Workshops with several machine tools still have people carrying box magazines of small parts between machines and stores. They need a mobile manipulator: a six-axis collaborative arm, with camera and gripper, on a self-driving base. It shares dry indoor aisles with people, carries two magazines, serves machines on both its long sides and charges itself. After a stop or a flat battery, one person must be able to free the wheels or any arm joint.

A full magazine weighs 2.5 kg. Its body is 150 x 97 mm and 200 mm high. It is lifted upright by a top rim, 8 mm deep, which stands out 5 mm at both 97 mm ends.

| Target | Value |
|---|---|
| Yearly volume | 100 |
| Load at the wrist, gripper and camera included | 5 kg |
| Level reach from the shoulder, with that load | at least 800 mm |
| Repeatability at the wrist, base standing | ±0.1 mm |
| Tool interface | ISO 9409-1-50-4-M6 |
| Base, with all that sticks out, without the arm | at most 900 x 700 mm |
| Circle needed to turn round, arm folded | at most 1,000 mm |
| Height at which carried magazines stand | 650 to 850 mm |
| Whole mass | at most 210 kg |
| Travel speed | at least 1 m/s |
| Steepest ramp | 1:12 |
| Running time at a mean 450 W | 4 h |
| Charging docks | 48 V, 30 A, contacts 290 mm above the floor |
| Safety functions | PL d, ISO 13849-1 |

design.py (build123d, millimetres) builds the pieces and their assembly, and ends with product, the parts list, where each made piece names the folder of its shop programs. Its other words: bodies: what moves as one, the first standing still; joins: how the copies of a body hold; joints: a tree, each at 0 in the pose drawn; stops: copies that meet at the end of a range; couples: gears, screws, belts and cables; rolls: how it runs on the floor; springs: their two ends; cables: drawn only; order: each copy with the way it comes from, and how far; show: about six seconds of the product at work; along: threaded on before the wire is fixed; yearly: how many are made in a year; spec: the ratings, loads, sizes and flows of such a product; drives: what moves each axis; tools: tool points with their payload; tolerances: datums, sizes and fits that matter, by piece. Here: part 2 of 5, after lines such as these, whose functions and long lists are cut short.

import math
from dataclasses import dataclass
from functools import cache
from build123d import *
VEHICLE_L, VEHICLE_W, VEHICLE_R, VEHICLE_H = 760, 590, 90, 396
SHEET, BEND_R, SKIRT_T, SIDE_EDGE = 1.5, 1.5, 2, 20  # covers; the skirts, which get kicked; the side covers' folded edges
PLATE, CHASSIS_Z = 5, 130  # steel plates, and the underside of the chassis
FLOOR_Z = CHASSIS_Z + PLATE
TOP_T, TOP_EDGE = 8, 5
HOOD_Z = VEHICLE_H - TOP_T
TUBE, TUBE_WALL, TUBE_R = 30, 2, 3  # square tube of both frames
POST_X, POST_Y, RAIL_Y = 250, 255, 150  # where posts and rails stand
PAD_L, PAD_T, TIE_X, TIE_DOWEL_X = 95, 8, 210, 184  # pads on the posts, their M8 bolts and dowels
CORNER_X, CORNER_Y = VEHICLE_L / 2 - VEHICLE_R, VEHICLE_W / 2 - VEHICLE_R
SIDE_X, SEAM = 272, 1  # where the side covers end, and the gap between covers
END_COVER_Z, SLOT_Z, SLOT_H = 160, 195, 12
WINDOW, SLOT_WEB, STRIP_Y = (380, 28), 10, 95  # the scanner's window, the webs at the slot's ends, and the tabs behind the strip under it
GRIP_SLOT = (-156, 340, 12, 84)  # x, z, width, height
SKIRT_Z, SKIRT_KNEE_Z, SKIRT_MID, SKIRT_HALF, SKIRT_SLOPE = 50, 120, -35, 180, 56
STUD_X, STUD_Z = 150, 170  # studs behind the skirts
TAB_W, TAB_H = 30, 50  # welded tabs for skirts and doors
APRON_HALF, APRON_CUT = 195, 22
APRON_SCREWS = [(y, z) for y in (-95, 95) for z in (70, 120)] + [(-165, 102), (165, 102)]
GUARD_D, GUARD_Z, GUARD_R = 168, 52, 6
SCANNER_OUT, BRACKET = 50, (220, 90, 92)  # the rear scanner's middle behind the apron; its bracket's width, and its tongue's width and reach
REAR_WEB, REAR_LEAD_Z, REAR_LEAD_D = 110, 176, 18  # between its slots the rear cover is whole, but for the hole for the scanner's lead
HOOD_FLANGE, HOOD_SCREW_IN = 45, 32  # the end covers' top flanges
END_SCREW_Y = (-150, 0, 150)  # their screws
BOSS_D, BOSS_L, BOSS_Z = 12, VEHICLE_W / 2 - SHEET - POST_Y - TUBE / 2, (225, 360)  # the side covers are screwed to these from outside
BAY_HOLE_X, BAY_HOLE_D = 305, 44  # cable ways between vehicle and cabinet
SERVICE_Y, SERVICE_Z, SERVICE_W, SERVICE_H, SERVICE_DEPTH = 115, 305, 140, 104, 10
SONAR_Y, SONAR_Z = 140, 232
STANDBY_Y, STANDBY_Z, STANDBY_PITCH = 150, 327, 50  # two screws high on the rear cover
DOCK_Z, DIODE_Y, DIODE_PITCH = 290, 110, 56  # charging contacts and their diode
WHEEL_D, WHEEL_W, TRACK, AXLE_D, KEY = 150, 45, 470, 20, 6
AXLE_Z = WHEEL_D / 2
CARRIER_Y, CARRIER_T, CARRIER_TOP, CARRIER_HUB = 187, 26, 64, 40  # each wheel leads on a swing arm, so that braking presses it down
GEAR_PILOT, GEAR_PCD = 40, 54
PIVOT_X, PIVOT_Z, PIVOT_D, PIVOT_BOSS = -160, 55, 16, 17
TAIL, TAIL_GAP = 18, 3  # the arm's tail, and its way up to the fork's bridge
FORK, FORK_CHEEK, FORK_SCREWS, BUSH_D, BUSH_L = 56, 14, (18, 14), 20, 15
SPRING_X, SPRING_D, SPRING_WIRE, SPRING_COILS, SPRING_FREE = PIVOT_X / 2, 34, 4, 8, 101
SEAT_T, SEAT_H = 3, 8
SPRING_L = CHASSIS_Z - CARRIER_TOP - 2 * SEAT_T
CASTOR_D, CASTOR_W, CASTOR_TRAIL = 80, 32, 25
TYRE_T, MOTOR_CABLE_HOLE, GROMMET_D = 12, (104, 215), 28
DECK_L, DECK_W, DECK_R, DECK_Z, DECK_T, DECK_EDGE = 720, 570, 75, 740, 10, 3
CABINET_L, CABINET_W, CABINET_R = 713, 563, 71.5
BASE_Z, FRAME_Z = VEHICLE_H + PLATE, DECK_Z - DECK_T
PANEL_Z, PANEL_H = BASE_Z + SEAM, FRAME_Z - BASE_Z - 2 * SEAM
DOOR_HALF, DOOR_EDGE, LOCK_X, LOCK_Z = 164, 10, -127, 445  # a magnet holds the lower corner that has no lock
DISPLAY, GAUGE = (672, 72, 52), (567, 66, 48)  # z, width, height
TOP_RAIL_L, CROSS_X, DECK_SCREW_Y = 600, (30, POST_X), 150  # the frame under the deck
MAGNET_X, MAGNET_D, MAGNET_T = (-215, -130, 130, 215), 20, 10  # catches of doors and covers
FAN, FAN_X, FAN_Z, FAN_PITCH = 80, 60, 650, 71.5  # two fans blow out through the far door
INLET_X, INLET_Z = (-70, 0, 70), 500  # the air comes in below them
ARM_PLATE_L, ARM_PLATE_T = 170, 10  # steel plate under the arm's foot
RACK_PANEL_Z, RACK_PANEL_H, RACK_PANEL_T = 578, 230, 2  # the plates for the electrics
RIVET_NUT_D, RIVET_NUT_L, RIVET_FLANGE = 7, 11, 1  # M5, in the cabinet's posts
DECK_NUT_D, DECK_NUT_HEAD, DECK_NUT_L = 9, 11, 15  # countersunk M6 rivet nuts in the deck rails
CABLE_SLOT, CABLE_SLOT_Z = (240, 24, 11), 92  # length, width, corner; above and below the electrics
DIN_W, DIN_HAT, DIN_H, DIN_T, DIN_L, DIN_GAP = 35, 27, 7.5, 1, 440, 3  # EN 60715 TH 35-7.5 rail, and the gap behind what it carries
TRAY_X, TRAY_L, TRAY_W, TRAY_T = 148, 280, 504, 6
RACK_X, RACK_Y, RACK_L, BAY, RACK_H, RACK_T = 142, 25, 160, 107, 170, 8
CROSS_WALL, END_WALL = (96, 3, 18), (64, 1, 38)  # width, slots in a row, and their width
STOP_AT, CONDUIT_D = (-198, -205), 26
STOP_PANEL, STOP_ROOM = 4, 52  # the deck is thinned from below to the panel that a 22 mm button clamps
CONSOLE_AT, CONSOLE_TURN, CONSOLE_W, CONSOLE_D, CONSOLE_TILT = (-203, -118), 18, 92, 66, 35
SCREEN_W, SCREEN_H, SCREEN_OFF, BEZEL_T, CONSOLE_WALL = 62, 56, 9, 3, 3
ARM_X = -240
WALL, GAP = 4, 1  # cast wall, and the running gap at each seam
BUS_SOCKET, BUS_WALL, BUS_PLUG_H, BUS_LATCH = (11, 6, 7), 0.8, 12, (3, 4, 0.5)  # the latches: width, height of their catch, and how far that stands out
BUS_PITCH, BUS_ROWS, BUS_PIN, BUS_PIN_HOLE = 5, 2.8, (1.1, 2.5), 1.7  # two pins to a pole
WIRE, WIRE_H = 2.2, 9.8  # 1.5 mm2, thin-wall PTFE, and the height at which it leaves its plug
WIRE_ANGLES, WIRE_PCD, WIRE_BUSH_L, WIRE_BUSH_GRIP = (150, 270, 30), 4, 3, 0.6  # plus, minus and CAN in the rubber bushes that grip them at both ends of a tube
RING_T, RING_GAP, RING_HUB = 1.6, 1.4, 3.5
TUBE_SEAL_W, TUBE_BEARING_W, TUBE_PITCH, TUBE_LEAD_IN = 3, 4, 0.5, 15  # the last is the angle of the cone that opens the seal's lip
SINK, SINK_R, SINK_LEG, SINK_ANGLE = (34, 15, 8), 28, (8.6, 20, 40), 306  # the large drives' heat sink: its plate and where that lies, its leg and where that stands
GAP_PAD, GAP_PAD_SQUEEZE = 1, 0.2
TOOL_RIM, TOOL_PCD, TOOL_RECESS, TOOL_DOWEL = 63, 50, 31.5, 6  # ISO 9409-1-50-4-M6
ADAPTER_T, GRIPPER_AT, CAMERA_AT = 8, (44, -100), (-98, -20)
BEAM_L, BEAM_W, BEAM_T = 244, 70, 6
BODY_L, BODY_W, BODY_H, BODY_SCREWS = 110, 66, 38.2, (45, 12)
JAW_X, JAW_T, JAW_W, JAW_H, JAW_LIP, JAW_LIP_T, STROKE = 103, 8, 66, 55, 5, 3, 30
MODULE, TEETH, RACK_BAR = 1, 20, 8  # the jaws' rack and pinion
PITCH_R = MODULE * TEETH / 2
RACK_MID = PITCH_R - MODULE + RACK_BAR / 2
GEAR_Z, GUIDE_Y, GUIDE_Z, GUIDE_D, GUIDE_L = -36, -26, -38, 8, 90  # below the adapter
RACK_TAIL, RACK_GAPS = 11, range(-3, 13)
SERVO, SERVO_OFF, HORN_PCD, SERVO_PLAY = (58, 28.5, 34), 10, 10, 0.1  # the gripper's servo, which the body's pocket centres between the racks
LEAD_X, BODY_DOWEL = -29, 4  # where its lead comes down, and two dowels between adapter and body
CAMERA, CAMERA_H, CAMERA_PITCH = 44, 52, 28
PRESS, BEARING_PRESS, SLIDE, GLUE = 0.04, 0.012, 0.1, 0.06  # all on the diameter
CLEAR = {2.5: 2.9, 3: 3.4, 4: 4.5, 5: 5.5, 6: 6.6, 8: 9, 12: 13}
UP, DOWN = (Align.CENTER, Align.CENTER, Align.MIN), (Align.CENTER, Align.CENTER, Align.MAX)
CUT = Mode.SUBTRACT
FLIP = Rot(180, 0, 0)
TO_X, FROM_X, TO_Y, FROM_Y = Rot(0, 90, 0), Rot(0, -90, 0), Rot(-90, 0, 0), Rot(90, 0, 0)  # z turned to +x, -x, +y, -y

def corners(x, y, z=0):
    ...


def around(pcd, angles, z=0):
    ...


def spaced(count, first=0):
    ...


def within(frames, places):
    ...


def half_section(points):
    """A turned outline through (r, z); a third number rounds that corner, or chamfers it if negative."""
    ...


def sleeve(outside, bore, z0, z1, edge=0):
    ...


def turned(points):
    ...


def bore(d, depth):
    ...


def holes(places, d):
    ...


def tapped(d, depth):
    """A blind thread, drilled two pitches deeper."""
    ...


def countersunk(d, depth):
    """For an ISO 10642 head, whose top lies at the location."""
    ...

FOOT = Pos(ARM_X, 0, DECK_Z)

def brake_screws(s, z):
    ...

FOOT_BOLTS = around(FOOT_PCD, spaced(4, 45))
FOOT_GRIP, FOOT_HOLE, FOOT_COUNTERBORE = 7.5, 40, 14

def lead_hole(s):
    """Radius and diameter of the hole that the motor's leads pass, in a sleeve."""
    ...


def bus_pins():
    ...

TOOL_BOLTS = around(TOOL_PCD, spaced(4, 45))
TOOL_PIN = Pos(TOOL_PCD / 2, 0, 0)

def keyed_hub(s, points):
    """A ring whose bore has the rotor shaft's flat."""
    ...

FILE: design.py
def make_brake(s):
    r, hole, front, back, disc = s.brake[0] / 2, s.nose / 2 + 3, s.shield_back, s.brake_back, s.brake[2] / 2 - 3
    with BuildPart() as part:
        revolve(half_section([(hole, front), (r, front, -0.5), (r, back, -0.5), (hole, back), (hole, back + 2), (disc, back + 2), (disc, back + 4.4), (hole, back + 4.4)]), Axis.Z)
        with Locations(*brake_screws(s, back)):
            bore(CLEAR[3], s.brake[1])
    return part.part


def make_brake_disc(s):
    hub, disc, back = s.nose / 2 + 2.5, s.brake[2] / 2 - 3.5, s.brake_back
    return keyed_hub(s, [(s.nose / 2, s.shield_back - 1), (hub, s.shield_back - 1), (hub, back + 4.2), (disc, back + 4.2), (disc, back + 2.2), (hub, back + 2.2), (hub, back), (s.nose / 2, back)])


def make_motor_encoder(s):
    return turned(sleeve(*s.ring[:2], s.hub_back - RING_T, s.hub_back))


def make_output_encoder(s):
    """Its hub seats on the tube's end, rounds that edge for the wires, and has two holes for the pin that turns it."""
    hole, r, face, end = (s.tube[0] + GLUE) / 2, s.ring[0] / 2, s.board_back - RING_GAP, s.tube_end - 1
    with BuildPart() as part:
        revolve(half_section([(hole, face, -0.3), (r, face), (r, end, -0.3), (s.tube[1] / 2, end, 0.8), (s.tube[1] / 2, s.tube_end), (hole, s.tube_end)]), Axis.Z)
        with Locations(*around(s.ring[2], (0, 180), end)), Locations(FLIP):
            bore(2.5, RING_HUB - RING_T)
    return part.part


def make_tube_inner_ring(s):
    return turned(sleeve(s.tube_bearing[1], s.tube[0], s.hub_back, s.hub_back + TUBE_BEARING_W))


def make_tube_outer_ring(s):
    return turned(sleeve(s.tube_bearing[0], s.tube_bearing[1] + 0.5, s.hub_back, s.hub_back + TUBE_BEARING_W, 0.2))


def lip_seal(outside, shaft, dry, wet):
    """Between its dry and its greased face."""
    r, lip, step = outside / 2 + 0.15, shaft / 2 - 0.2, math.copysign(1.2, wet - dry)
    return turned([(r, dry), (r, wet), (r - 1.2, wet), (r - 1.2, dry + step), (lip + 1.4, dry + step), (lip + 1.2, wet - 0.75 * step), (lip, wet - step), (lip + 0.5, dry)])


def make_lip_seal(s):
    return lip_seal(s.seal[0], s.flange - SLIDE, -GAP, s.flange_back)


def make_shaft_seal(s):
    """In the motor casing: it keeps the reducer's grease from motor and brake."""
    return lip_seal(s.shaft_seal[0], s.bearing[0], s.reducer[3] - 1, s.reducer[3] - 1 + s.shaft_seal[1])


def make_tube_seal(s):
    """In the wave generator: it shuts the gap between rotor shaft and cable tube."""
    return lip_seal(s.tube_seal, s.tube[0], s.cam[0] - TUBE_SEAL_W, s.cam[0])


def make_socket_dowel(s):
    """A heavy coiled pin, ISO 8748, for drilled holes (H12). It springs 0.1 and more into both, so it has no play where they are 0.05 out of line.
    At peak torque each of the seven carries 570 N of its 10 kN (small: 210 N of 3.8 kN). Drawn as fitted, and as a plain tube"""
    d, length = s.pin
    return turned(sleeve(d + PRESS, d / 2, -length, 0, 0.1 * d))


def bus_pocket(play):
    """One corner is cut off, so that the plug goes in one way only."""
    with BuildSketch(Plane.XY.offset(BUS_SOCKET[2])) as plan:
        Rectangle(*[size - 2 * (BUS_WALL + play) for size in BUS_SOCKET[:2]])
        chamfer(plan.vertices().sort_by_distance(BUS_SOCKET)[0], 1.5)
    return plan.sketch


def make_bus_socket():
    """A shrouded header; its blades are left out"""
    end, (width, catch, barb) = BUS_SOCKET[0] / 2, BUS_LATCH
    with BuildPart() as part:
        Box(*BUS_SOCKET, align=UP)
        extrude(bus_pocket(0), amount=1.5 - BUS_SOCKET[2], mode=CUT)
        with BuildSketch(Plane.XZ):
            Polygon((end, catch), (end + barb, catch), (end + barb, catch + 0.5), (end, catch + 2), align=None)
            mirror(about=Plane.YZ)
        extrude(amount=width / 2, both=True)
        with Locations(*bus_pins()):
            Box(BUS_PIN[0], *BUS_PIN, align=DOWN)
    return part.part


def make_bus_plug():
    """A latch at each end snaps under the socket's catch; the wires leave along +y."""
    (length, thick, seat), (width, catch, barb) = BUS_SOCKET, BUS_LATCH
    inner = length / 2 + barb + SLIDE
    with BuildPart() as part:
        with Locations((0, 0, seat)):
            Box(length, thick, BUS_PLUG_H - seat, align=UP)
        extrude(bus_pocket(SLIDE), amount=2 - seat)
        with BuildSketch(Plane.XZ):
            Polygon((0, BUS_PLUG_H), (0, BUS_PLUG_H - 1.5), (inner, BUS_PLUG_H - 1.5), (inner, catch), (inner - barb, catch), (inner - barb, catch - 0.4), (inner, catch - 1.5),
                    (inner + BUS_WALL, catch - 1.5), (inner + BUS_WALL, BUS_PLUG_H), align=None)
            mirror(about=Plane.YZ)
        extrude(amount=width / 2, both=True)
    return part.part


def make_wire_bush(s):
    """A gland's three-hole insert, which closes on the wires as it is pushed in. Its slits are left out"""
    r = (s.tube[1] + WIRE_BUSH_GRIP) / 2
    with BuildPart() as part:
        revolve(half_section([(0, -WIRE_BUSH_L), (r, -WIRE_BUSH_L, -0.5), (r, 0, -0.5), (0, 0)]), Axis.Z)
        with Locations(*around(WIRE_PCD, WIRE_ANGLES)):
            bore(WIRE, WIRE_BUSH_L)
    return part.part


def make_gap_pad():
    with BuildPart() as part:
        Box(SINK[0] - 2, SINK[1] - 1, GAP_PAD, align=DOWN)
    return part.part


def make_lead_sleeve(s):
    return turned(sleeve(lead_hole(s)[1] - GLUE, lead_hole(s)[1] - 1, 0, s.shield - s.shield_back))


def make_conduit_end():
    """A cap nut on the upper gland's thread, with a way out for the lead."""
    return turned([(14, 0), (17, 0), (17, 10, 2), (2.5, 10), (2.5, 8), (14, 8)])


def make_post(length):
    """A hexagon spacer M3, threaded outside below and inside above."""
    with BuildPart() as part:
        with BuildSketch():
            RegularPolygon(2.5, 6, major_radius=False)
        extrude(amount=length)
        Cylinder(1.5, 6, align=DOWN)
        with Locations((0, 0, length)):
            bore(3, min(length - 0.6, 7))
    return part.part


def make_tool_port():
    return turned([(0, -8), (4, -8), (4, 0), (5.5, 0), (5.5, 3), (4, 3), (4, 10, -0.4), (2.6, 10), (2.6, 5), (0, 5)])


# ================================================================ gripper and camera
ADAPTER_OUTLINE = [(-122, -44), (-44, -44), (-10, -68), (-10, -130), (98, -130), (98, -70), (50, -36), (30, 36), (-34, 36), (-60, 4), (-122, 4)]
BODY_HOLES = corners(*BODY_SCREWS)
SERVO_HOLES = [Pos(SERVO_OFF, 0, 0) * p for p in corners(22, 10)]
BODY_DOWELS = [Pos(x, 0, 0) for x in (-BODY_SCREWS[0], BODY_SCREWS[0])]
COVER_HOLES = [Pos(x, y, 0) for x, y in ((45, 0), (-45, 0), (34, 26), (-34, -26))]
CAMERA_HOLES = corners(CAMERA_PITCH / 2, CAMERA_PITCH / 2)
HORN_HOLES = around(HORN_PCD, (0, 180))
SIDES = [Rot(0, 0, 0), Rot(0, 0, 180)]
JAW_STOP = Pos(JAW_X + JAW_T + 3.5, 0, -BEAM_T) * FLIP
JAW_SCREWS = [Pos(JAW_X + JAW_T, y, z) * TO_X for y, z in ((RACK_MID, GEAR_Z - RACK_BAR / 2), (GUIDE_Y, GUIDE_Z))]
BODY_BOTTOM = -BEAM_T - BODY_H
PILOT_H, COVER_T = 3, 2
PILOT_D = TOOL_RECESS - 0.06  # with room for the dowel beside it to go in too


def servo_window(play):
    with BuildSketch() as window:
        with Locations((SERVO_OFF, 0)):
            RectangleRounded(SERVO[0] + 2 * play, SERVO[1] + 2 * play, 4.5)
    return window.sketch


def make_adapter():
    with BuildPart() as part:
        with BuildSketch() as plan:
            Polygon(*ADAPTER_OUTLINE, align=None)
            fillet(plan.vertices(), 10)
        extrude(amount=-ADAPTER_T)
        revolve(half_section([(0, 0), (PILOT_D / 2, 0), (PILOT_D / 2, PILOT_H, -0.4), (0, PILOT_H)]), Axis.Z)
        with Locations(*TOOL_BOLTS):
            bore(CLEAR[6], ADAPTER_T)
        with Locations(TOOL_PIN):
            bore(TOOL_DOWEL - 0.02, ADAPTER_T)
        with Locations(GRIPPER_AT):
            with Locations(*BODY_HOLES):
                bore(CLEAR[4], ADAPTER_T)
            with Locations(*SERVO_HOLES):
                bore(CLEAR[2.5], ADAPTER_T)
            with Locations(*BODY_DOWELS):
                bore(BODY_DOWEL - 0.02, ADAPTER_T)
            with Locations((LEAD_X, 0)):
                bore(8.5, ADAPTER_T)
        with Locations(CAMERA_AT), Locations(*CAMERA_HOLES):
            bore(CLEAR[3], ADAPTER_T)
    return part.part


def make_gripper_beam():
    with BuildPart() as part:
        with BuildSketch():
            RectangleRounded(BEAM_L, BEAM_W, 2)
            add(gripper_room(1), mode=CUT)
            with Locations(*BODY_HOLES, *BODY_DOWELS):
                Circle(CLEAR[4] / 2, mode=CUT)
            with Locations(*[side * Pos(JAW_STOP.position.X, 0) for side in SIDES]):
                Circle(2, mode=CUT)
        extrude(amount=-BEAM_T)
    return part.part


def gripper_channels():
    with BuildSketch() as plan:
        with Locations((0, RACK_MID), (0, -RACK_MID)):
            Rectangle(BODY_L + 20, RACK_BAR + 0.2)
    return plan.sketch


def gripper_room(play=SERVO_PLAY):
    with BuildSketch() as plan:
        add(servo_window(play))
        with Locations((LEAD_X + 5, 0)):
            RectangleRounded(24, 12, 4.5)
    return plan.sketch


def make_gripper_body():
    with BuildPart() as part:
        with BuildSketch(Plane.XY.offset(-BEAM_T)):
            RectangleRounded(BODY_L, BODY_W, 2)
            add(gripper_room(), mode=CUT)
        extrude(amount=-BODY_H)
        extrude(Plane.XY.offset(BODY_BOTTOM) * gripper_channels(), amount=GEAR_Z + 0.1 - BODY_BOTTOM, mode=CUT)
        with Locations((0, 0, -BEAM_T)), Locations(*BODY_HOLES):
            tapped(4, 13)
        with Locations((0, 0, -BEAM_T)), Locations(*BODY_DOWELS):
            bore(BODY_DOWEL + 0.03, 8)
        with Locations((0, 0, BODY_BOTTOM)), Locations(*COVER_HOLES), Locations(FLIP):
            tapped(3, 6)
        with Locations(*SIDES), Locations(Pos(BODY_L / 2, GUIDE_Y, GUIDE_Z) * TO_X):
            bore(GUIDE_D + 0.02, BODY_L / 2 - JAW_X + GUIDE_L + STROKE + 3)
    return part.part


def make_gripper_cover():
    with BuildPart() as part:
        with BuildSketch(Plane.XY.offset(BODY_BOTTOM)):
            RectangleRounded(BODY_L, BODY_W, 2)
            Circle(9, mode=CUT)
            with Locations(*COVER_HOLES):
                Circle(CLEAR[3] / 2, mode=CUT)
        extrude(amount=-COVER_T)
    return part.part


def make_jaw():
    """A plate with a lip along its whole width, which hooks under the magazine's rim."""
    top = -BEAM_T - 1
    with BuildPart() as part:
        with BuildSketch(Plane.YZ.offset(JAW_X)):
            with Locations((0, top - JAW_H / 2)):
                RectangleRounded(JAW_W, JAW_H, 1)
        extrude(amount=JAW_T)
        with BuildSketch(Plane.YZ.offset(JAW_X)):
            with Locations((0, top - JAW_H + JAW_LIP_T / 2)):
                RectangleRounded(JAW_W, JAW_LIP_T, 1)
        extrude(amount=-JAW_LIP)
        with Locations(*JAW_SCREWS):
            countersunk(4, JAW_T)
    return part.part


def make_gear_rack():
    flank, tip = math.tan(math.radians(20)), PITCH_R - MODULE
    half = lambda y: math.pi * MODULE / 4 + (PITCH_R - y) * flank
    root = PITCH_R + 1.25 * MODULE
    with BuildPart() as part:
        with BuildSketch(Plane.XY.offset(GEAR_Z)):
            with Locations((-RACK_TAIL, tip)):
                Rectangle(JAW_X + RACK_TAIL, RACK_BAR, align=(Align.MIN, Align.MIN))
            with Locations(*[(k * math.pi * MODULE, 0) for k in RACK_GAPS]):
                Polygon((-half(tip), tip), (half(tip), tip), (half(root), root), (-half(root), root), align=None, mode=CUT)
        extrude(amount=-RACK_BAR)
        with Locations(JAW_SCREWS[0] * Pos(0, 0, -JAW_T)):
            tapped(4, 10)
    return part.part


GUIDE_SECTION = [(0, -GUIDE_L), (GUIDE_D / 2 - 0.03, -GUIDE_L, -0.6), (GUIDE_D / 2 - 0.03, 0, -0.3), (0, 0)]


def make_jaw_guide():
    with BuildPart() as part:
        revolve(half_section(GUIDE_SECTION), Axis.Z)
        tapped(4, 10)
    return part.part


BACKLASH = 0.1
PINION_SECTION = sleeve(2 * (PITCH_R + MODULE), 4, GEAR_Z - RACK_BAR + 0.5, GEAR_Z)


def make_pinion():
    base, tip, root = PITCH_R * math.cos(math.radians(20)), PITCH_R + MODULE, PITCH_R - 1.25 * MODULE
    involute = lambda r: math.sqrt(r * r / base ** 2 - 1) - math.acos(base / r)
    half = lambda r: (math.pi * MODULE / 2 - BACKLASH) / (2 * PITCH_R) + involute(PITCH_R) - involute(max(r, base))
    at = lambda r, side: (r * math.cos(half(r)), side * r * math.sin(half(r)))
    radii = [base + (tip - base) * k / 4 for k in range(5)]
    with BuildPart() as part:
        with BuildSketch() as tooth:
            with BuildLine():
                for side in (-1, 1):
                    Line(at(root - 0.3, side), at(base, side))
                    Spline(*[at(r, side) for r in radii])
                ThreePointArc(at(tip, -1), (tip, 0), at(tip, 1))
                Line(at(root - 0.3, -1), at(root - 0.3, 1))
            make_face()
        part.pending_faces.clear(), part.pending_face_planes.clear()
        with BuildSketch(Plane.XY.offset(GEAR_Z)):
            Circle(root)
            with PolarLocations(0, TEETH):
                add(tooth.sketch)
            Circle(2, mode=CUT)
            with Locations(*HORN_HOLES):
                Circle(CLEAR[2.5] / 2, mode=CUT)
        extrude(amount=0.5 - RACK_BAR)
    return part.part


def make_servo_case():
    with BuildPart() as part:
        extrude(servo_window(0), amount=-SERVO[2])
        with Locations(*SERVO_HOLES):
            bore(2.5, 6)
        with Locations((0, 0, 6 - SERVO[2])):
            bore(17.2, 6)
    return part.part


def make_servo_horn():
    with BuildPart() as part:
        revolve(half_section([(0, 5.9 - SERVO[2]), (8.5, 5.9 - SERVO[2]), (8.5, GEAR_Z), (1.98, GEAR_Z), (1.98, GEAR_Z - 3, -0.3), (0, GEAR_Z - 3)]), Axis.Z)
        with Locations((0, 0, GEAR_Z)), Locations(*HORN_HOLES), Locations(FLIP):
            bore(2.5, 6)
    return part.part


def make_camera():
    with BuildPart() as part:
        with BuildSketch():
            RectangleRounded(CAMERA, CAMERA, 7)
        extrude(amount=-CAMERA_H)
        chamfer(part.edges().group_by(Axis.Z)[0], 2)
        with Locations(*CAMERA_HOLES):
            bore(3, 8)
        with Locations((0, 0, 10 - CAMERA_H)):
            bore(25.4, 10)  # C mount
    return part.part


def make_lens():
    z = -CAMERA_H
    return turned([(0, z + 4), (12.7, z + 4), (12.7, z), (27, z, -1.5), (27, z - 12, -1), (24, z - 12), (14, z - 6), (9, z - 6), (9, z - 9), (0, z - 10)])


# ================================================================ chassis
CASTORS = corners(CORNER_X, CORNER_Y, CHASSIS_Z)
POSTS = corners(POST_X, POST_Y)
TIES = corners(TIE_X, POST_Y)
BAY_HOLES = [Pos(x, 0, 0) for x in (-BAY_HOLE_X, BAY_HOLE_X)]
TIE_DOWELS = corners(TIE_DOWEL_X, POST_Y)[::3]
SWINGS = [Pos(0, y, 0) for y in (CARRIER_Y, -CARRIER_Y)]
PIVOT, SPRING_AT = Pos(PIVOT_X, 0, PIVOT_Z) * FROM_Y, Pos(SPRING_X, 0, 0)
FORK_BOLTS = [Pos(PIVOT_X, 0, 0) * p for p in corners(*FORK_SCREWS)]
AXLE = Pos(0, 0, AXLE_Z) * TO_Y
CHASSIS_L, CHASSIS_W = VEHICLE_L - 2 * SHEET, VEHICLE_W - 2 * SHEET
BATTERY, BATTERY_PLUG, HANDLE = (400, 260, 155), (80, 20, 40), (110, 36, 16)
BATTERY_Z, RUNNER_X, RUNNER_OUT = FLOOR_Z + 2 * TUBE, 100, 280  # it slides out level over the near skirt, onto a trolley
RUNNERS = [Pos(x, 0, 0) for x in (-RUNNER_X, RUNNER_X)]
BATTERY_SCREW_H, BATTERY_WASHER = 35, (17, 6.4, 3)  # two screws with heavy washers draw it against stops at the runners' far ends
EARTHS = [Pos(-325, 160, FLOOR_Z) * Rot(0, 0, -90), Pos(-335, 130, BASE_Z)]  # on the chassis and on the cabinet's base


@dataclass(frozen=True)
class Unit:
    """A bought electrical unit, screwed on through four tapped holes or clipped to a rail. It is drawn as its case, without terminals"""
    size: tuple
    pitch: tuple
    place: Location
    holes = property(lambda u: corners(u.pitch[0] / 2, u.pitch[1] / 2))


def on_rail(size, x):
    return Unit(size, (), Pos(x, 0, RACK_PANEL_T + DIN_GAP))


FRONT_PANEL = Plane((POST_X + TUBE / 2 + RIVET_FLANGE, 0, RACK_PANEL_Z), (0, 1, 0), (1, 0, 0)).location
REAR_PANEL = Rot(0, 0, 180) * FRONT_PANEL
INVERTER = Unit((78, 220, 130), (50, 80), Pos(-307, 0, FLOOR_Z))
WHEEL_DRIVER = Unit((90, 70, 55), (36, 46), Pos(172, 204, FLOOR_Z))
SCANNER = Unit((80, 80, 42), (56, 56), Pos(325, 0, FLOOR_Z))
BREAKER, FUSES, CONVERTER = on_rail((36, 90, 70), -150), on_rail((36, 80, 60), 42), on_rail((90, 125, 55), 120)
CONTACTORS = [on_rail((54, 80, 72), x) for x in (-85, -18)]
COMPUTER, SAFETY, RADIO = on_rail((160, 120, 58), -105), on_rail((90, 100, 70), 75), on_rail((50, 90, 40), 165)
END_STOP = on_rail((6, 50, 35), 0)
FLOOR_UNITS, FRONT_UNITS, REAR_UNITS = [INVERTER, WHEEL_DRIVER, SCANNER], [BREAKER, *CONTACTORS, FUSES, CONVERTER], [COMPUTER, SAFETY, RADIO]
PANELS, PANEL_SCREWS = [FRONT_PANEL, REAR_PANEL], corners(POST_Y, 90)
RAIL_SCREWS = [Pos(x * (DIN_L / 2 - 10), 0, 0) for x in (-1, 0, 1)]
CABLE_SLOTS = [Pos(0, z, 0) for z in (-CABLE_SLOT_Z, CABLE_SLOT_Z)]


def end_stops(units):
    return [u.place * Pos(x * (u.size[0] + END_STOP.size[0]) / 2, 0, 0) for u in units for x in (-1, 1)]


def unit_holes(units):
    return [u.place * hole for u in units for hole in u.holes]


def make_chassis_plate():
    with BuildPart() as part:
        with BuildSketch(Plane.XY.offset(CHASSIS_Z)):
            RectangleRounded(CHASSIS_L, CHASSIS_W, VEHICLE_R - SHEET)
            with Locations((0, TRACK / 2), (0, -TRACK / 2)):
                RectangleRounded(144, WHEEL_W + 10, 5, mode=CUT)
            holes(within(SWINGS, [SPRING_AT]), 5)
            holes(EARTHS[:1], 4)
            holes(CASTORS, CLEAR[12])
            holes(unit_holes(FLOOR_UNITS), CLEAR[4])
            holes([Pos(*MOTOR_CABLE_HOLE)], GROMMET_D)
        extrude(amount=PLATE)
        with Locations((0, 0, FLOOR_Z)), Locations(*within(SWINGS, FORK_BOLTS)):
            countersunk(6, PLATE)
    return part.part


def box_tube(length, nuts=()):
    """Square tube along x, about its middle, with holes for rivet nuts in its top wall: place, diameter, countersink."""
    with BuildPart() as part:
        with BuildSketch(Plane.YZ):
            RectangleRounded(TUBE, TUBE, TUBE_R)
            RectangleRounded(TUBE - 2 * TUBE_WALL, TUBE - 2 * TUBE_WALL, TUBE_R - TUBE_WALL, mode=CUT)
        extrude(amount=length / 2, both=True)
        for x, d, head in nuts:
            with Locations((x, 0, TUBE / 2)):
                bore(d, TUBE_WALL + 1)
                if head:
                    Cone(d / 2, head / 2, (head - d) / 2, align=DOWN, mode=CUT)
    return part.part


CHASSIS_POST_L, CABINET_POST_L = HOOD_Z - PAD_T - FLOOR_Z, FRAME_Z - TUBE - BASE_Z
CROSS_L, LONG_L, RUNNER_L = 2 * POST_Y - TUBE, 2 * POST_X - TUBE, RUNNER_OUT + RAIL_Y + TUBE / 2


def make_chassis_post():
    return box_tube(CHASSIS_POST_L)


def make_chassis_cross_rail():
    return box_tube(CROSS_L)


def make_chassis_long_rail():
    return box_tube(LONG_L)


def make_battery_runner():
    return box_tube(RUNNER_L)


def make_cabinet_post():
    middle = BASE_Z + CABINET_POST_L / 2
    return box_tube(CABINET_POST_L, [(RACK_PANEL_Z + p.position.Y - middle, RIVET_NUT_D, 0) for p in PANEL_SCREWS[:2]])


def make_top_rail():
    return box_tube(TOP_RAIL_L)


def make_deck_rail():
    return box_tube(CROSS_L, [(y, DECK_NUT_D, DECK_NUT_HEAD) for y in (-DECK_SCREW_Y, DECK_SCREW_Y)])


BOSS_SECTION = [(0, -BOSS_L), (BOSS_D / 2, -BOSS_L), (BOSS_D / 2, 0, -0.5), (0, 0)]


def make_cover_boss():
    with BuildPart() as part:
        revolve(half_section(BOSS_SECTION), Axis.Z)
        tapped(5, 10)
    return part.part


def make_post_pad():
    with BuildPart() as part:
        with BuildSketch():
            with Locations((TUBE / 2 - PAD_L / 2, 0)):
                RectangleRounded(PAD_L, TUBE, 2)
            holes([Pos(TIE_X - POST_X, 0)], 8)
            holes([Pos(TIE_DOWEL_X - POST_X, 0)], 7.98)
        extrude(amount=PAD_T)
    return part.part


def tab(height, hole_z, d):
    """A plate that is welded on upright; it stands on y = 0."""
    with BuildPart() as part:
        with BuildSketch():
            Rectangle(TAB_W, height, align=(Align.CENTER, Align.MIN))
            holes([Pos(0, hole_z)], d)
        extrude(amount=-PLATE)
    return part.part


def make_skirt_tab():
    return tab(TAB_H, STUD_Z - FLOOR_Z, CLEAR[5])


def make_battery_stop():
    return tab(TAB_H, BATTERY_SCREW_H, CLEAR[8])  # wide for its M6 screw, as the stop is welded


def make_lock_tab():
    return tab(LOCK_Z - BASE_Z + TAB_W / 2, LOCK_Z - BASE_Z, 5)


def facing(angle, distance):
    """An upright face whose z points outward, at that angle from +x; its y is the height above the floor."""
    return Rot(0, 0, angle) * Plane((distance, 0, 0), (0, 1, 0), (1, 0, 0)).location


APRON_FACES = [facing(a, CHASSIS_L / 2) for a in (0, 180)]
SKIRT_FACES = [facing(a, CHASSIS_W / 2) for a in (270, 90)]
SKIRT_STUDS = [Pos(x, STUD_Z, 0) for x in (-STUD_X, STUD_X)]
FRONT_STRIP_SCREWS = [Pos(y, STUD_Z, 0) for y in (-STRIP_Y, STRIP_Y)]
BATTERY_STOPS = within([facing(90, BATTERY[1] / 2 + PLATE) * Pos(0, BATTERY_Z, 0)], RUNNERS)
BATTERY_THREADS = within([facing(90, BATTERY[1] / 2) * Pos(0, BATTERY_SCREW_H, 0)], RUNNERS)


def make_bumper_bar():
    with BuildPart() as part:
        with BuildSketch():
            with Locations((0, CHASSIS_Z)):
                Rectangle(350, CHASSIS_Z - SKIRT_Z - 8, align=(Align.CENTER, Align.MAX))
            holes([Pos(*p) for p in APRON_SCREWS], 5)
        extrude(amount=-PLATE)
    return part.part


REAR_BRACKET = SIDES[1] * Pos(VEHICLE_L / 2, 0, 0)
REAR_SCANNER = REAR_BRACKET * Pos(SCANNER_OUT, 0, FLOOR_Z)


def make_scanner_bracket():
    """Bent from plate. The rear scanner stands on its tongue, which leaves the screws beside it free for a driver."""
    (width, tongue, reach), low = BRACKET, SKIRT_Z + 8
    with BuildPart() as part:
        extrude(half_section([(0, low), (0, FLOOR_Z, 3 * PLATE), (reach, FLOOR_Z), (reach, CHASSIS_Z), (PLATE, CHASSIS_Z, 2 * PLATE), (PLATE, low)]), amount=tongue / 2, both=True)
        fillet(part.edges().filter_by(Axis.Z).group_by(Axis.X)[-1], 10)
        with BuildSketch(Plane.YZ):
            with Locations((0, (low + CHASSIS_Z) / 2)):
                RectangleRounded(width, CHASSIS_Z - low, 5)
            with Locations((0, CHASSIS_Z)):  # reliefs beside the bend
                Rectangle(tongue + 2 * PLATE, 4 * PLATE, align=(Align.CENTER, Align.MAX), mode=CUT)
            holes([Pos(*p) for p in APRON_SCREWS[:4]], CLEAR[5])
        extrude(amount=PLATE)
        with Locations((SCANNER_OUT, 0, FLOOR_Z)), Locations(*SCANNER.holes):
            bore(CLEAR[4], PLATE)
    return part.part


# ================================================================ running gear
CARRIER_Z, BRIDGE_Z = PIVOT_Z - PIVOT_BOSS, PIVOT_Z + PIVOT_BOSS + TAIL_GAP
ARM_L, ARM_RISE = math.hypot(PIVOT_X, AXLE_Z - PIVOT_Z), math.atan2(AXLE_Z - PIVOT_Z, -PIVOT_X)
DROOP = math.degrees(math.asin(TAIL_GAP / TAIL))  # until the tail meets the fork's bridge
BUMP = math.degrees(math.asin((CHASSIS_Z - CARRIER_HUB - PIVOT_Z) / ARM_L) - ARM_RISE)  # until the hub meets the chassis
GEAR_SCREWS = [AXLE * p for p in around(GEAR_PCD, spaced(4, 45), CARRIER_T / 2)]
PIVOT_SCREW = Pos(PIVOT_X, 0, CARRIER_Z) * FLIP


def make_wheel_carrier():
    """The swing arm; both faces are alike, so that it serves on both sides."""
    with BuildPart() as part:
        with BuildSketch(Plane.XZ) as side:
            with Locations((PIVOT_X - TAIL / 2, PIVOT_Z)):
                SlotCenterToCenter(TAIL, 2 * PIVOT_BOSS)
            with Locations((PIVOT_X, CARRIER_Z)):
                Rectangle(-PIVOT_X, CARRIER_TOP - CARRIER_Z, align=(Align.MIN, Align.MIN))
            with Locations((0, AXLE_Z)):
                Circle(CARRIER_HUB)
            fillet([v for v in side.vertices() if PIVOT_X + 1 < v.X < -1 and v.Y < CARRIER_TOP + 1], 10)
        extrude(amount=CARRIER_T / 2, both=True)
        with Locations(AXLE * Pos(0, 0, CARRIER_T / 2)):
            bore(GEAR_PILOT, CARRIER_T)
        with Locations(*GEAR_SCREWS):
            bore(CLEAR[5], CARRIER_T)
        with Locations(PIVOT * Pos(0, 0, CARRIER_T / 2)):
            bore(PIVOT_D, CARRIER_T)
        with Locations(PIVOT_SCREW):
            bore(6, PIVOT_BOSS)
        with Locations(SPRING_AT * Pos(0, 0, CARRIER_TOP)):
            tapped(5, 10)
    return part.part


def make_pivot_fork():
    with BuildPart() as part:
        with Locations((PIVOT_X, 0, CHASSIS_Z)):
            Box(FORK, FORK, CHASSIS_Z - CARRIER_Z, align=DOWN)
        fillet(part.edges().group_by(Axis.Z)[0].filter_by(Axis.Y), PIVOT_BOSS)
        with Locations((PIVOT_X, 0, BRIDGE_Z)):
            Box(FORK, FORK - 2 * FORK_CHEEK, BRIDGE_Z - CARRIER_Z, align=DOWN, mode=CUT)
        with Locations(PIVOT * Pos(0, 0, FORK / 2)):
            bore(BUSH_D, FORK)
        with Locations((0, 0, CHASSIS_Z)), Locations(*FORK_BOLTS):
            tapped(6, 14)
    return part.part


PIN_SECTION = [(0, -FORK / 2), (PIVOT_D / 2 - 0.02, -FORK / 2, -1), (PIVOT_D / 2 - 0.02, FORK / 2, -1), (0, FORK / 2)]


def make_pivot_pin():
    with BuildPart() as part:
        revolve(half_section(PIN_SECTION), Axis.Z)
    return part.part


def make_bush():
    """It stands 0.9 proud of its cheek inside, where its end guides the arm."""
    face = (CARRIER_T + 2 * SLIDE) / 2
    return turned(sleeve(BUSH_D + PRESS, PIVOT_D + 0.02, face, face + BUSH_L, 0.4))


SEAT_SECTION = [(CLEAR[5] / 2, 0), (SPRING_D / 2 + 1, 0), (SPRING_D / 2 + 1, SEAT_T), (SPRING_D / 2 - SPRING_WIRE - 0.5, SEAT_T), (SPRING_D / 2 - SPRING_WIRE - 0.5, SEAT_H, -1.5), (CLEAR[5] / 2, SEAT_H)]


def make_spring_seat():
    with BuildPart() as part:
        revolve(half_section(SEAT_SECTION), Axis.Z)
    return part.part


def make_wheel_spring():
    return turned(sleeve(SPRING_D, SPRING_D - 2 * SPRING_WIRE, 0, SPRING_L))  # the room that its coils fill


GEAR_FACE, HUB_IN, HUB_OUT = CARRIER_Y - CARRIER_T / 2, (TRACK - WHEEL_W) / 2, (TRACK + WHEEL_W) / 2 - 8


def make_wheel_motor():
    with BuildPart() as part:
        revolve(half_section([(0, GEAR_FACE - 58), (32, GEAR_FACE - 58), (32, GEAR_FACE, -0.5), (GEAR_PILOT / 2 - 0.01, GEAR_FACE), (GEAR_PILOT / 2 - 0.01, GEAR_FACE + 12, -0.5),
                              (12.6, GEAR_FACE + 12), (12.6, GEAR_FACE - 25), (0, GEAR_FACE - 25)]), Axis.Z)
        with BuildSketch(Plane.XY.offset(GEAR_FACE - 58)) as frame:
            Rectangle(60, 60)
            chamfer(frame.vertices(), 7)
        extrude(amount=-108)
        with Locations(*around(GEAR_PCD, spaced(4, 45), GEAR_FACE)):
            bore(5, 12)
    return part.part


def keyway(play):
    with BuildSketch(Plane.XY.offset(HUB_IN)) as slot:
        with Locations((AXLE_D / 2, 0)):
            Rectangle(KEY - 0.4 + 2 * play, KEY + play / 5)
    return slot.sketch


def make_wheel_shaft():
    """The gear's output shaft with its key, DIN 6885 6 x 6."""
    with BuildPart() as part:
        revolve(half_section([(0, GEAR_FACE - 24.9), (12.5, GEAR_FACE - 24.9), (12.5, HUB_IN), (AXLE_D / 2 - 0.01, HUB_IN), (AXLE_D / 2 - 0.01, HUB_OUT - 0.5, -0.6), (0, HUB_OUT - 0.5)]), Axis.Z)
        extrude(keyway(0), amount=28)
        with Locations((0, 0, HUB_OUT - 0.5)):
            bore(6, 18)
    return part.part


def make_drive_wheel():
    r, rim, outer = WHEEL_D / 2, WHEEL_D / 2 - TYRE_T, HUB_IN + WHEEL_W
    return turned([(rim, HUB_IN), (r, HUB_IN, 4), (r, outer, 4), (rim, outer)])

def make_wheel_hub():
    r, outer = WHEEL_D / 2 - TYRE_T, HUB_IN + WHEEL_W
    with BuildPart() as part:
        revolve(half_section([(AXLE_D / 2, HUB_IN, -0.5), (22, HUB_IN), (24, HUB_IN + 14, 3), (54, HUB_IN + 14, 3), (56, HUB_IN), (r, HUB_IN), (r, outer), (56, outer),
                              (54, outer - 18, 3), (24, outer - 18, 3), (22, HUB_OUT), (AXLE_D / 2, HUB_OUT, -0.5)]), Axis.Z)
        extrude(keyway(0.2), amount=WHEEL_W, mode=CUT)
    return part.part


def make_grommet(d, plate):
    """A slit nylon bush whose barb snaps under the plate."""
    hole, r = d / 2 - 1.3, d / 2 - 0.1
    with BuildPart() as part:
        revolve(half_section([(hole, -4), (r - 0.4, -4), (r + 0.6, -0.6), (r + 0.6, 0), (r, 0), (r, plate), (r + 3, plate), (r + 3, plate + 2, 0.8), (hole, plate + 2, 1)]), Axis.Z)
        with Locations((0, 0, plate - 0.5)), PolarLocations(r, 6):
            Box(4, 2, plate + 4, align=DOWN, mode=CUT)
    return part.part


def make_axle_washer():
    return turned(sleeve(30, CLEAR[6], HUB_OUT, HUB_OUT + 3))


CASTOR_AXLE = Pos(-CASTOR_TRAIL, 0, CASTOR_D / 2 - CHASSIS_Z) * TO_Y


def make_castor_stem():
    return turned([(0, 24), (6, 24, -0.8), (6, -SHEET), (30, -SHEET), (30, -12, -1), (9, -12), (9, -20.2), (15, -20.2), (15, -24), (0, -24)])


def make_castor_fork():
    axle = CASTOR_AXLE.position
    with BuildPart() as part:
        revolve(half_section(sleeve(64, 18.2, -20, -12.1, 1)), Axis.Z)
        for y in (CASTOR_W / 2 + 1, -CASTOR_W / 2 - 4):
            with BuildSketch(Plane.XZ.offset(-y)) as leg:
                Polygon((-24, -16), (axle.X - 14, axle.Z - 12), (axle.X + 12, axle.Z - 12), (24, -16), align=None)
                fillet(leg.vertices().group_by(Axis.Y)[0], 8)
            extrude(amount=-3)
        with Locations(CASTOR_AXLE):
            Cylinder(5, CASTOR_W + 12)
    return part.part


def make_castor_wheel():
    r, w = CASTOR_D / 2, CASTOR_W / 2
    return turned([(5.05, -w - 0.8), (11, -w - 0.8), (13, -8), (28, -8), (30, -w), (r, -w, 6), (r, w, 6), (30, w), (28, 8), (13, 8), (11, w + 0.8), (5.05, w + 0.8)])


def guard_section(inset):
    r = GUARD_D / 2 - inset
    return [(0, -inset), (r, -inset, GUARD_R - inset), (r, GUARD_Z - CHASSIS_Z), (0, GUARD_Z - CHASSIS_Z)]


def make_castor_guard():
    with BuildPart() as part:
        revolve(half_section(guard_section(0)), Axis.Z)
        revolve(half_section(guard_section(SHEET)), Axis.Z, mode=CUT)
        bore(CLEAR[12], SHEET)
    return part.part


# ================================================================ the vehicle's covers
SIDE_SCREWS = [Pos(x, z, 0) for x in (-POST_X, POST_X) for z in BOSS_Z]
END_SCREWS = [Pos(VEHICLE_L / 2 - HOOD_SCREW_IN, y, 0) for y in END_SCREW_Y]
HOOD_SCREWS = within(SIDES, END_SCREWS)
END_FACE = facing(0, VEHICLE_L / 2)
SERVICE = Pos(-SERVICE_Y, SERVICE_Z, 0)
SERVICE_POSTS = [SERVICE * p for p in corners(SERVICE_W / 2 + 9, SERVICE_H / 2 - 10)]
SONARS = [Pos(y, SONAR_Z, 0) for y in (-SONAR_Y, SONAR_Y)]
DOCK_SCREWS = [Pos(y, DOCK_Z, 0) for y in (-55, 55)]
DIODE_SCREWS = [Pos(DIODE_Y + y * DIODE_PITCH / 2, DOCK_Z, 0) for y in (-1, 1)]
ISOLATOR, SOCKET_STRIP = Pos(34, -18, 0), Pos(0, 34, 0)
SELECTOR, RELEASE, RELEASE_D, RELEASE_DEPTH = Pos(-50, -18, 0), Pos(-14, -18, 0), 16, 30  # the brake release's key switch and button
ISOLATOR_SCREWS = [ISOLATOR * Pos(x, 0, 0) for x in (-24, 24)]
STRIP_SCREWS = [SOCKET_STRIP * Pos(x, 0, 0) for x in (-56, 56)]
SERVICE_FACE = Rot(0, 0, 180) * END_FACE * SERVICE * Pos(0, 0, -SERVICE_DEPTH)
STANDBY_SCREWS = [Pos(STANDBY_Y + y * STANDBY_PITCH / 2, STANDBY_Z, 0) for y in (-1, 1)]
STANDBY_FACE = Rot(0, 0, 180) * END_FACE * Pos(STANDBY_Y, STANDBY_Z, -SHEET) * FLIP


def make_top_plate():
    with BuildPart() as part:
        with BuildSketch(Plane.XY.offset(HOOD_Z)):
            RectangleRounded(VEHICLE_L, VEHICLE_W, VEHICLE_R)
        extrude(amount=TOP_T)
        fillet(part.edges().group_by(Axis.Z)[-1], TOP_EDGE)
        with BuildSketch(Plane.XY.offset(HOOD_Z)):
            RectangleRounded(460, 440, 30)
        extrude(amount=TOP_T, mode=CUT)
        for places, d in ((TIES, CLEAR[8]), (TIE_DOWELS, 8.2), (HOOD_SCREWS, 5), (BAY_HOLES, BAY_HOLE_D)):
            with Locations((0, 0, VEHICLE_H)), Locations(*places):
                bore(d, TOP_T)
    return part.part


def wrap(length, width, radius, start):
    """The plan of a cover that goes round the +x end, from x = start on."""
    with BuildSketch() as plan:
        RectangleRounded(length, width, radius)
        RectangleRounded(length - 2 * SHEET, width - 2 * SHEET, radius - SHEET, mode=CUT)
        split(bisect_by=Plane.YZ.offset(start))
    return plan.sketch


def bend_section(reach):
    """A flange seen along its bend: the wall's outside is x = 0, the flange's outside y = 0."""
    out = BEND_R + SHEET
    with BuildSketch() as section:
        with Locations((-out, -out)):
            Circle(out)
            Circle(BEND_R, mode=CUT)
            Rectangle(out, out, align=(Align.MIN, Align.MIN), mode=Mode.INTERSECT)
        with Locations((-out, 0)):
            Rectangle(reach - out, SHEET, align=(Align.MAX, Align.MAX))
    return section.sketch


def hood_flange(face, length):
    """Folds the top of that face inward, between two reliefs."""
    with Locations(face * Pos(0, HOOD_Z, 0)):
        Box(length, 2 * (BEND_R + SHEET), 10, mode=CUT)
        with Locations((-length / 2 - 1, 0, 0), (length / 2 + 1, 0, 0)):
            Box(2, 2 * (BEND_R + SHEET + 1.5), 10, mode=CUT)
    extrude(face * Pos(0, HOOD_Z, 0) * FROM_X * bend_section(HOOD_FLANGE), amount=length / 2, both=True)


def end_cover():
    with BuildPart() as part:
        extrude(Pos(0, 0, END_COVER_Z) * wrap(VEHICLE_L, VEHICLE_W, VEHICLE_R, SIDE_X + SEAM), amount=HOOD_Z - END_COVER_Z)
        hood_flange(END_FACE, 360)
        with Locations((0, 0, HOOD_Z)), Locations(*END_SCREWS):
            bore(CLEAR[5], SHEET)
    return part.part


def make_front_cover():
    """The sides' slot runs on round both corners: the scanner sees 196 degrees unbroken, and on to 250 through the sides but for two posts."""
    with BuildPart() as part:
        add(end_cover())
        with Locations((SIDE_X + SEAM + SLOT_WEB, 0, SLOT_Z)):  # the slot beyond the side cover
            Box(VEHICLE_L / 2, VEHICLE_W, SLOT_H, align=(Align.MIN, Align.CENTER, Align.CENTER), mode=CUT)
        with BuildSketch(Plane(END_FACE)):
            with Locations((0, SLOT_Z)):
                RectangleRounded(*WINDOW, 6)
            with Locations(*DOCK_SCREWS, *DIODE_SCREWS):
                Circle(CLEAR[4] / 2)
            with Locations(*FRONT_STRIP_SCREWS):
                Circle(CLEAR[6] / 2)  # wide for their M5 screws, as the tabs are welded
            with Locations((0, DOCK_Z)):
                Circle(10)
        extrude(amount=-SHEET, mode=CUT)
    return part.part


def make_rear_cover():
    """The scanner behind it looks through its slots and round both corners, and sees 233 degrees unbroken."""
    with BuildPart() as part:
        add(end_cover())
        with Locations(*[(SIDE_X + SEAM + SLOT_WEB, y * (REAR_WEB + VEHICLE_W / 2), SLOT_Z) for y in (-1, 1)]):
            Box(VEHICLE_L / 2, VEHICLE_W, SLOT_H, align=(Align.MIN, Align.CENTER, Align.CENTER), mode=CUT)
        with BuildSketch(Plane(END_FACE)):
            with Locations(*[(y * (REAR_WEB + WINDOW[0]) / 4, SLOT_Z) for y in (-1, 1)]):
                RectangleRounded((WINDOW[0] - REAR_WEB) / 2, WINDOW[1], 6)
            with Locations((0, REAR_LEAD_Z)):
                Circle(REAR_LEAD_D / 2)
            with Locations(SERVICE):
                RectangleRounded(SERVICE_W, SERVICE_H, 6)
            with Locations(*SERVICE_POSTS):
                Circle(2.1)
            with Locations(*SONARS):
                Circle(9.2)
            with Locations(*STANDBY_SCREWS):
                Circle(CLEAR[4] / 2)
        extrude(amount=-SHEET, mode=CUT)
    return part.part


def channel_section(width, edge):
    """A sheet with both edges folded, about its middle; its outside is y = 0."""
    with BuildSketch() as section:
        Rectangle(width, edge, align=(Align.CENTER, Align.MAX))
        fillet(section.vertices().group_by(Axis.Y)[-1], BEND_R + SHEET)
        with Locations((0, -SHEET)):
            RectangleRounded(width - 2 * SHEET, 2 * edge, BEND_R, align=(Align.CENTER, Align.MAX), mode=CUT)
    return section.sketch


def make_side_cover():
    low, high = SLOT_Z + SLOT_H / 2, HOOD_Z - SEAM
    with BuildPart() as part:
        extrude(Plane.YZ * Pos((low + high) / 2, 0) * channel_section(high - low, SIDE_EDGE), amount=SIDE_X, both=True)
        with BuildSketch():
            with Locations((GRIP_SLOT[0], GRIP_SLOT[1] - 6)):
                RectangleRounded(*GRIP_SLOT[2:], 4)
            with Locations(*SIDE_SCREWS):
                Circle(CLEAR[6] / 2)  # wide for their M5 screws, as the bosses are welded
        extrude(amount=-SHEET, mode=CUT)
    return part.part


def make_skirt():
    """Flat, so that it serves on both sides."""
    top, left, right = SLOT_Z - SLOT_H / 2, SKIRT_MID - SKIRT_HALF, SKIRT_MID + SKIRT_HALF
    with BuildPart() as part:
        with BuildSketch() as side:
            Polygon((-SIDE_X, top), (-SIDE_X, SKIRT_KNEE_Z), (left, SKIRT_Z), (right, SKIRT_Z), (right + SKIRT_SLOPE, SKIRT_KNEE_Z), (SIDE_X, SKIRT_KNEE_Z), (SIDE_X, top), align=None)
            fillet(side.vertices().group_by(Axis.Y)[0], 30)
            fillet(side.vertices().sort_by_distance((right + SKIRT_SLOPE, SKIRT_KNEE_Z, 0))[0], 20)
            holes(SKIRT_STUDS, 5)
        extrude(amount=SKIRT_T)
    return part.part


def make_apron():
    top = END_COVER_Z - SEAM
    with BuildPart() as part:
        with BuildSketch() as side:
            with Locations((0, SKIRT_Z)):
                Rectangle(2 * APRON_HALF, top - SKIRT_Z, align=(Align.CENTER, Align.MIN))
            fillet(side.vertices().group_by(Axis.Y)[0], APRON_CUT)
            holes([Pos(*p) for p in APRON_SCREWS], CLEAR[5])
        extrude(amount=SHEET)
    return part.part


def make_service_plate():
    with BuildPart() as part:
        with BuildSketch():
            RectangleRounded(SERVICE_W + 32, SERVICE_H + 12, 4)
            holes([SERVICE.inverse() * p for p in SERVICE_POSTS], CLEAR[3])
            holes(ISOLATOR_SCREWS + STRIP_SCREWS, CLEAR[4])
            holes([ISOLATOR, SOCKET_STRIP], 20)
            holes([SELECTOR, RELEASE], RELEASE_D + 0.3)
        extrude(amount=-SHEET)
    return part.part


# ================================================================ cabinet and deck
CONTROLLER, CONTROLLER_SCREWS = (450, 470, 223), corners(195, 195)
ARM_SOCKET, ARM_SOCKET_D, ARM_SOCKET_H, ARM_PLUG_D, ARM_PLUG_L = Pos(-200, 0, CONTROLLER[2]), 23, 10, 27, 60  # the arm's M23 connector
ARM_PLUG = Pos(0, 0, BASE_Z) * ARM_SOCKET
DOOR_FACES = [facing(a, CABINET_W / 2) for a in (270, 90)]
LOCKS = [face * Pos(LOCK_X, LOCK_Z, 0) for face in DOOR_FACES] + [facing(a, CABINET_L / 2) * Pos(0, LOCK_Z, 0) for a in (0, 180)]
DOOR_CORNERS = [face * Pos(-LOCK_X, LOCK_Z, -MAGNET_T) for face in DOOR_FACES]
FANS = [Pos(x, FAN_Z, 0) for x in (-FAN_X, FAN_X)]
FAN_SCREWS = within(FANS, corners(FAN_PITCH / 2, FAN_PITCH / 2))
DECK_SCREWS = [Pos(x, y, DECK_Z) for x in CROSS_X for y in (-DECK_SCREW_Y, DECK_SCREW_Y)]
TRAY_SCREWS = [Pos(TRAY_X, 0, DECK_Z + TRAY_T) * p for p in corners(TRAY_L / 2 - 16, TRAY_W / 2 - 16)]
RACK = Pos(RACK_X, RACK_Y, DECK_Z + TRAY_T + PLATE)
RACK_SCREWS = corners(62, BAY - 14, -0.2)  # their heads lie under the bays' floor
CROSS_WALLS = [Pos(0, y, 0) * FROM_Y for y in (-BAY, 0, BAY)]
END_WALLS = [Pos(x * RACK_L / 2, y * BAY / 2, 0) * Rot(0, 0, 90) * FROM_Y for x in (-1, 1) for y in (-1, 1)]
CONSOLE = Pos(*CONSOLE_AT, DECK_Z) * Rot(0, 0, CONSOLE_TURN - 90)
CONSOLE_FACE = Pos(0, 0, 18 + CONSOLE_D / 2 * math.tan(math.radians(CONSOLE_TILT))) * Rot(CONSOLE_TILT, 0, 0)
CONSOLE_SCREWS = [Pos(SCREEN_OFF + x, 0, 0) for x in (-18, 18)]
CONSOLE_HOLE = Pos(SCREEN_OFF, 10, 0)
START_BUTTON, RESET_BUTTON = CONSOLE_BUTTONS = [Pos(-33, y, 0) for y in (-20, 10)]


def wall_screws(width):
    return [Pos(x * (width / 2 - 14), 0, 0) * FROM_Y for x in (-1, 1)]


WALL_SCREWS = within(CROSS_WALLS, wall_screws(CROSS_WALL[0])) + within(END_WALLS, wall_screws(END_WALL[0]))


def make_cabinet_base():
    with BuildPart() as part:
        with BuildSketch(Plane.XY.offset(VEHICLE_H)):
            RectangleRounded(CABINET_L + 3, CABINET_W + 3, CABINET_R + 1.5)
            RectangleRounded(350, 350, 30, mode=CUT)
            holes(TIES, CLEAR[8])
            holes(TIE_DOWELS, 8.3)
            holes(CONTROLLER_SCREWS, CLEAR[6])
            holes(BAY_HOLES, BAY_HOLE_D + 10)  # clear of the grommets
            holes(EARTHS[1:], 4)
        extrude(amount=PLATE)
    return part.part


def make_arm_plate():
    with BuildPart() as part:
        with BuildSketch(Plane.XY.offset(FRAME_Z)):
            with Locations((ARM_X + 10, 0)):
                Rectangle(ARM_PLATE_L, CROSS_L)
            holes(within([FOOT], FOOT_BOLTS), 8)
            holes([FOOT], FOOT_HOLE)
            holes([Pos(*STOP_AT)], STOP_ROOM)
            holes([CONSOLE * CONSOLE_HOLE], 14)
        extrude(amount=-ARM_PLATE_T)
    return part.part


def make_electrics_panel():
    with BuildPart() as part:
        with BuildSketch():
            RectangleRounded(2 * POST_Y + TUBE - 6, RACK_PANEL_H, 4)
            holes(PANEL_SCREWS, CLEAR[6])  # wide for their M5 screws, as the posts are welded
            holes(RAIL_SCREWS, CLEAR[4])
            with Locations(*CABLE_SLOTS):
                RectangleRounded(*CABLE_SLOT, mode=CUT)
        extrude(amount=RACK_PANEL_T)
    return part.part


def make_slot_edging():
    """It snaps over the sheet's edge. A cut length, drawn as a closed ring"""
    length, width, corner = CABLE_SLOT
    with BuildPart() as part:
        for z, height, out, mode in ((RACK_PANEL_T, 1.2, 3, Mode.ADD), (0, RACK_PANEL_T, -0.1, Mode.ADD), (-1.5, 1.5, 0.5, Mode.ADD), (-2, 6, -1.3, CUT)):
            with BuildSketch(Plane.XY.offset(z)):
                RectangleRounded(length + 2 * out, width + 2 * out, corner + out)
            extrude(amount=height, mode=mode)
        chamfer(part.faces().sort_by(Axis.Z)[0].outer_wire().edges(), 0.8)
    return part.part


def make_din_rail():
    with BuildPart() as part:
        with BuildSketch(Plane.YZ):
            hat, wing = DIN_HAT / 2, DIN_W / 2
            Polygon((0, 0), (hat, 0), (hat, DIN_H - DIN_T), (wing, DIN_H - DIN_T), (wing, DIN_H), (hat - DIN_T, DIN_H), (hat - DIN_T, DIN_T), (0, DIN_T), align=None)
            mirror(about=Plane.YZ)
        extrude(amount=DIN_L / 2, both=True)
        with Locations((0, 0, DIN_T)), Locations(*RAIL_SCREWS):
            bore(CLEAR[4], DIN_T)
    return part.part


def make_cabinet_cover():
    with BuildPart() as part:
        extrude(Pos(0, 0, PANEL_Z) * wrap(CABINET_L, CABINET_W, CABINET_R, DOOR_HALF + SEAM), amount=PANEL_H)
        with Locations(LOCKS[2]):
            bore(CLEAR[6], SHEET)
    return part.part


def door():
    with BuildPart() as part:
        extrude(Plane.XZ.offset(-PANEL_Z) * channel_section(2 * DOOR_HALF, DOOR_EDGE), amount=-PANEL_H)
        with Locations((LOCK_X, LOCK_Z, 0)):
            bore(CLEAR[6], SHEET)
    return part.part


def make_display_door():
    with BuildPart() as part:
        add(door())
        with BuildSketch():
            for z, width, height in (DISPLAY, GAUGE):
                with Locations((0, z)):
                    RectangleRounded(width - 7.4, height - 7.4, 1)
        extrude(amount=-SHEET, mode=CUT)
    return part.part


def make_fan_door():
    with BuildPart() as part:
        add(door())
        with BuildSketch():
            with Locations(*FANS, *[Pos(x, INLET_Z) for x in INLET_X]), GridLocations(1, 9, 1, 7):
                SlotOverall(58, 5)
            with Locations(*FAN_SCREWS):
                Circle(CLEAR[4] / 2)
        extrude(amount=-SHEET, mode=CUT)
    return part.part
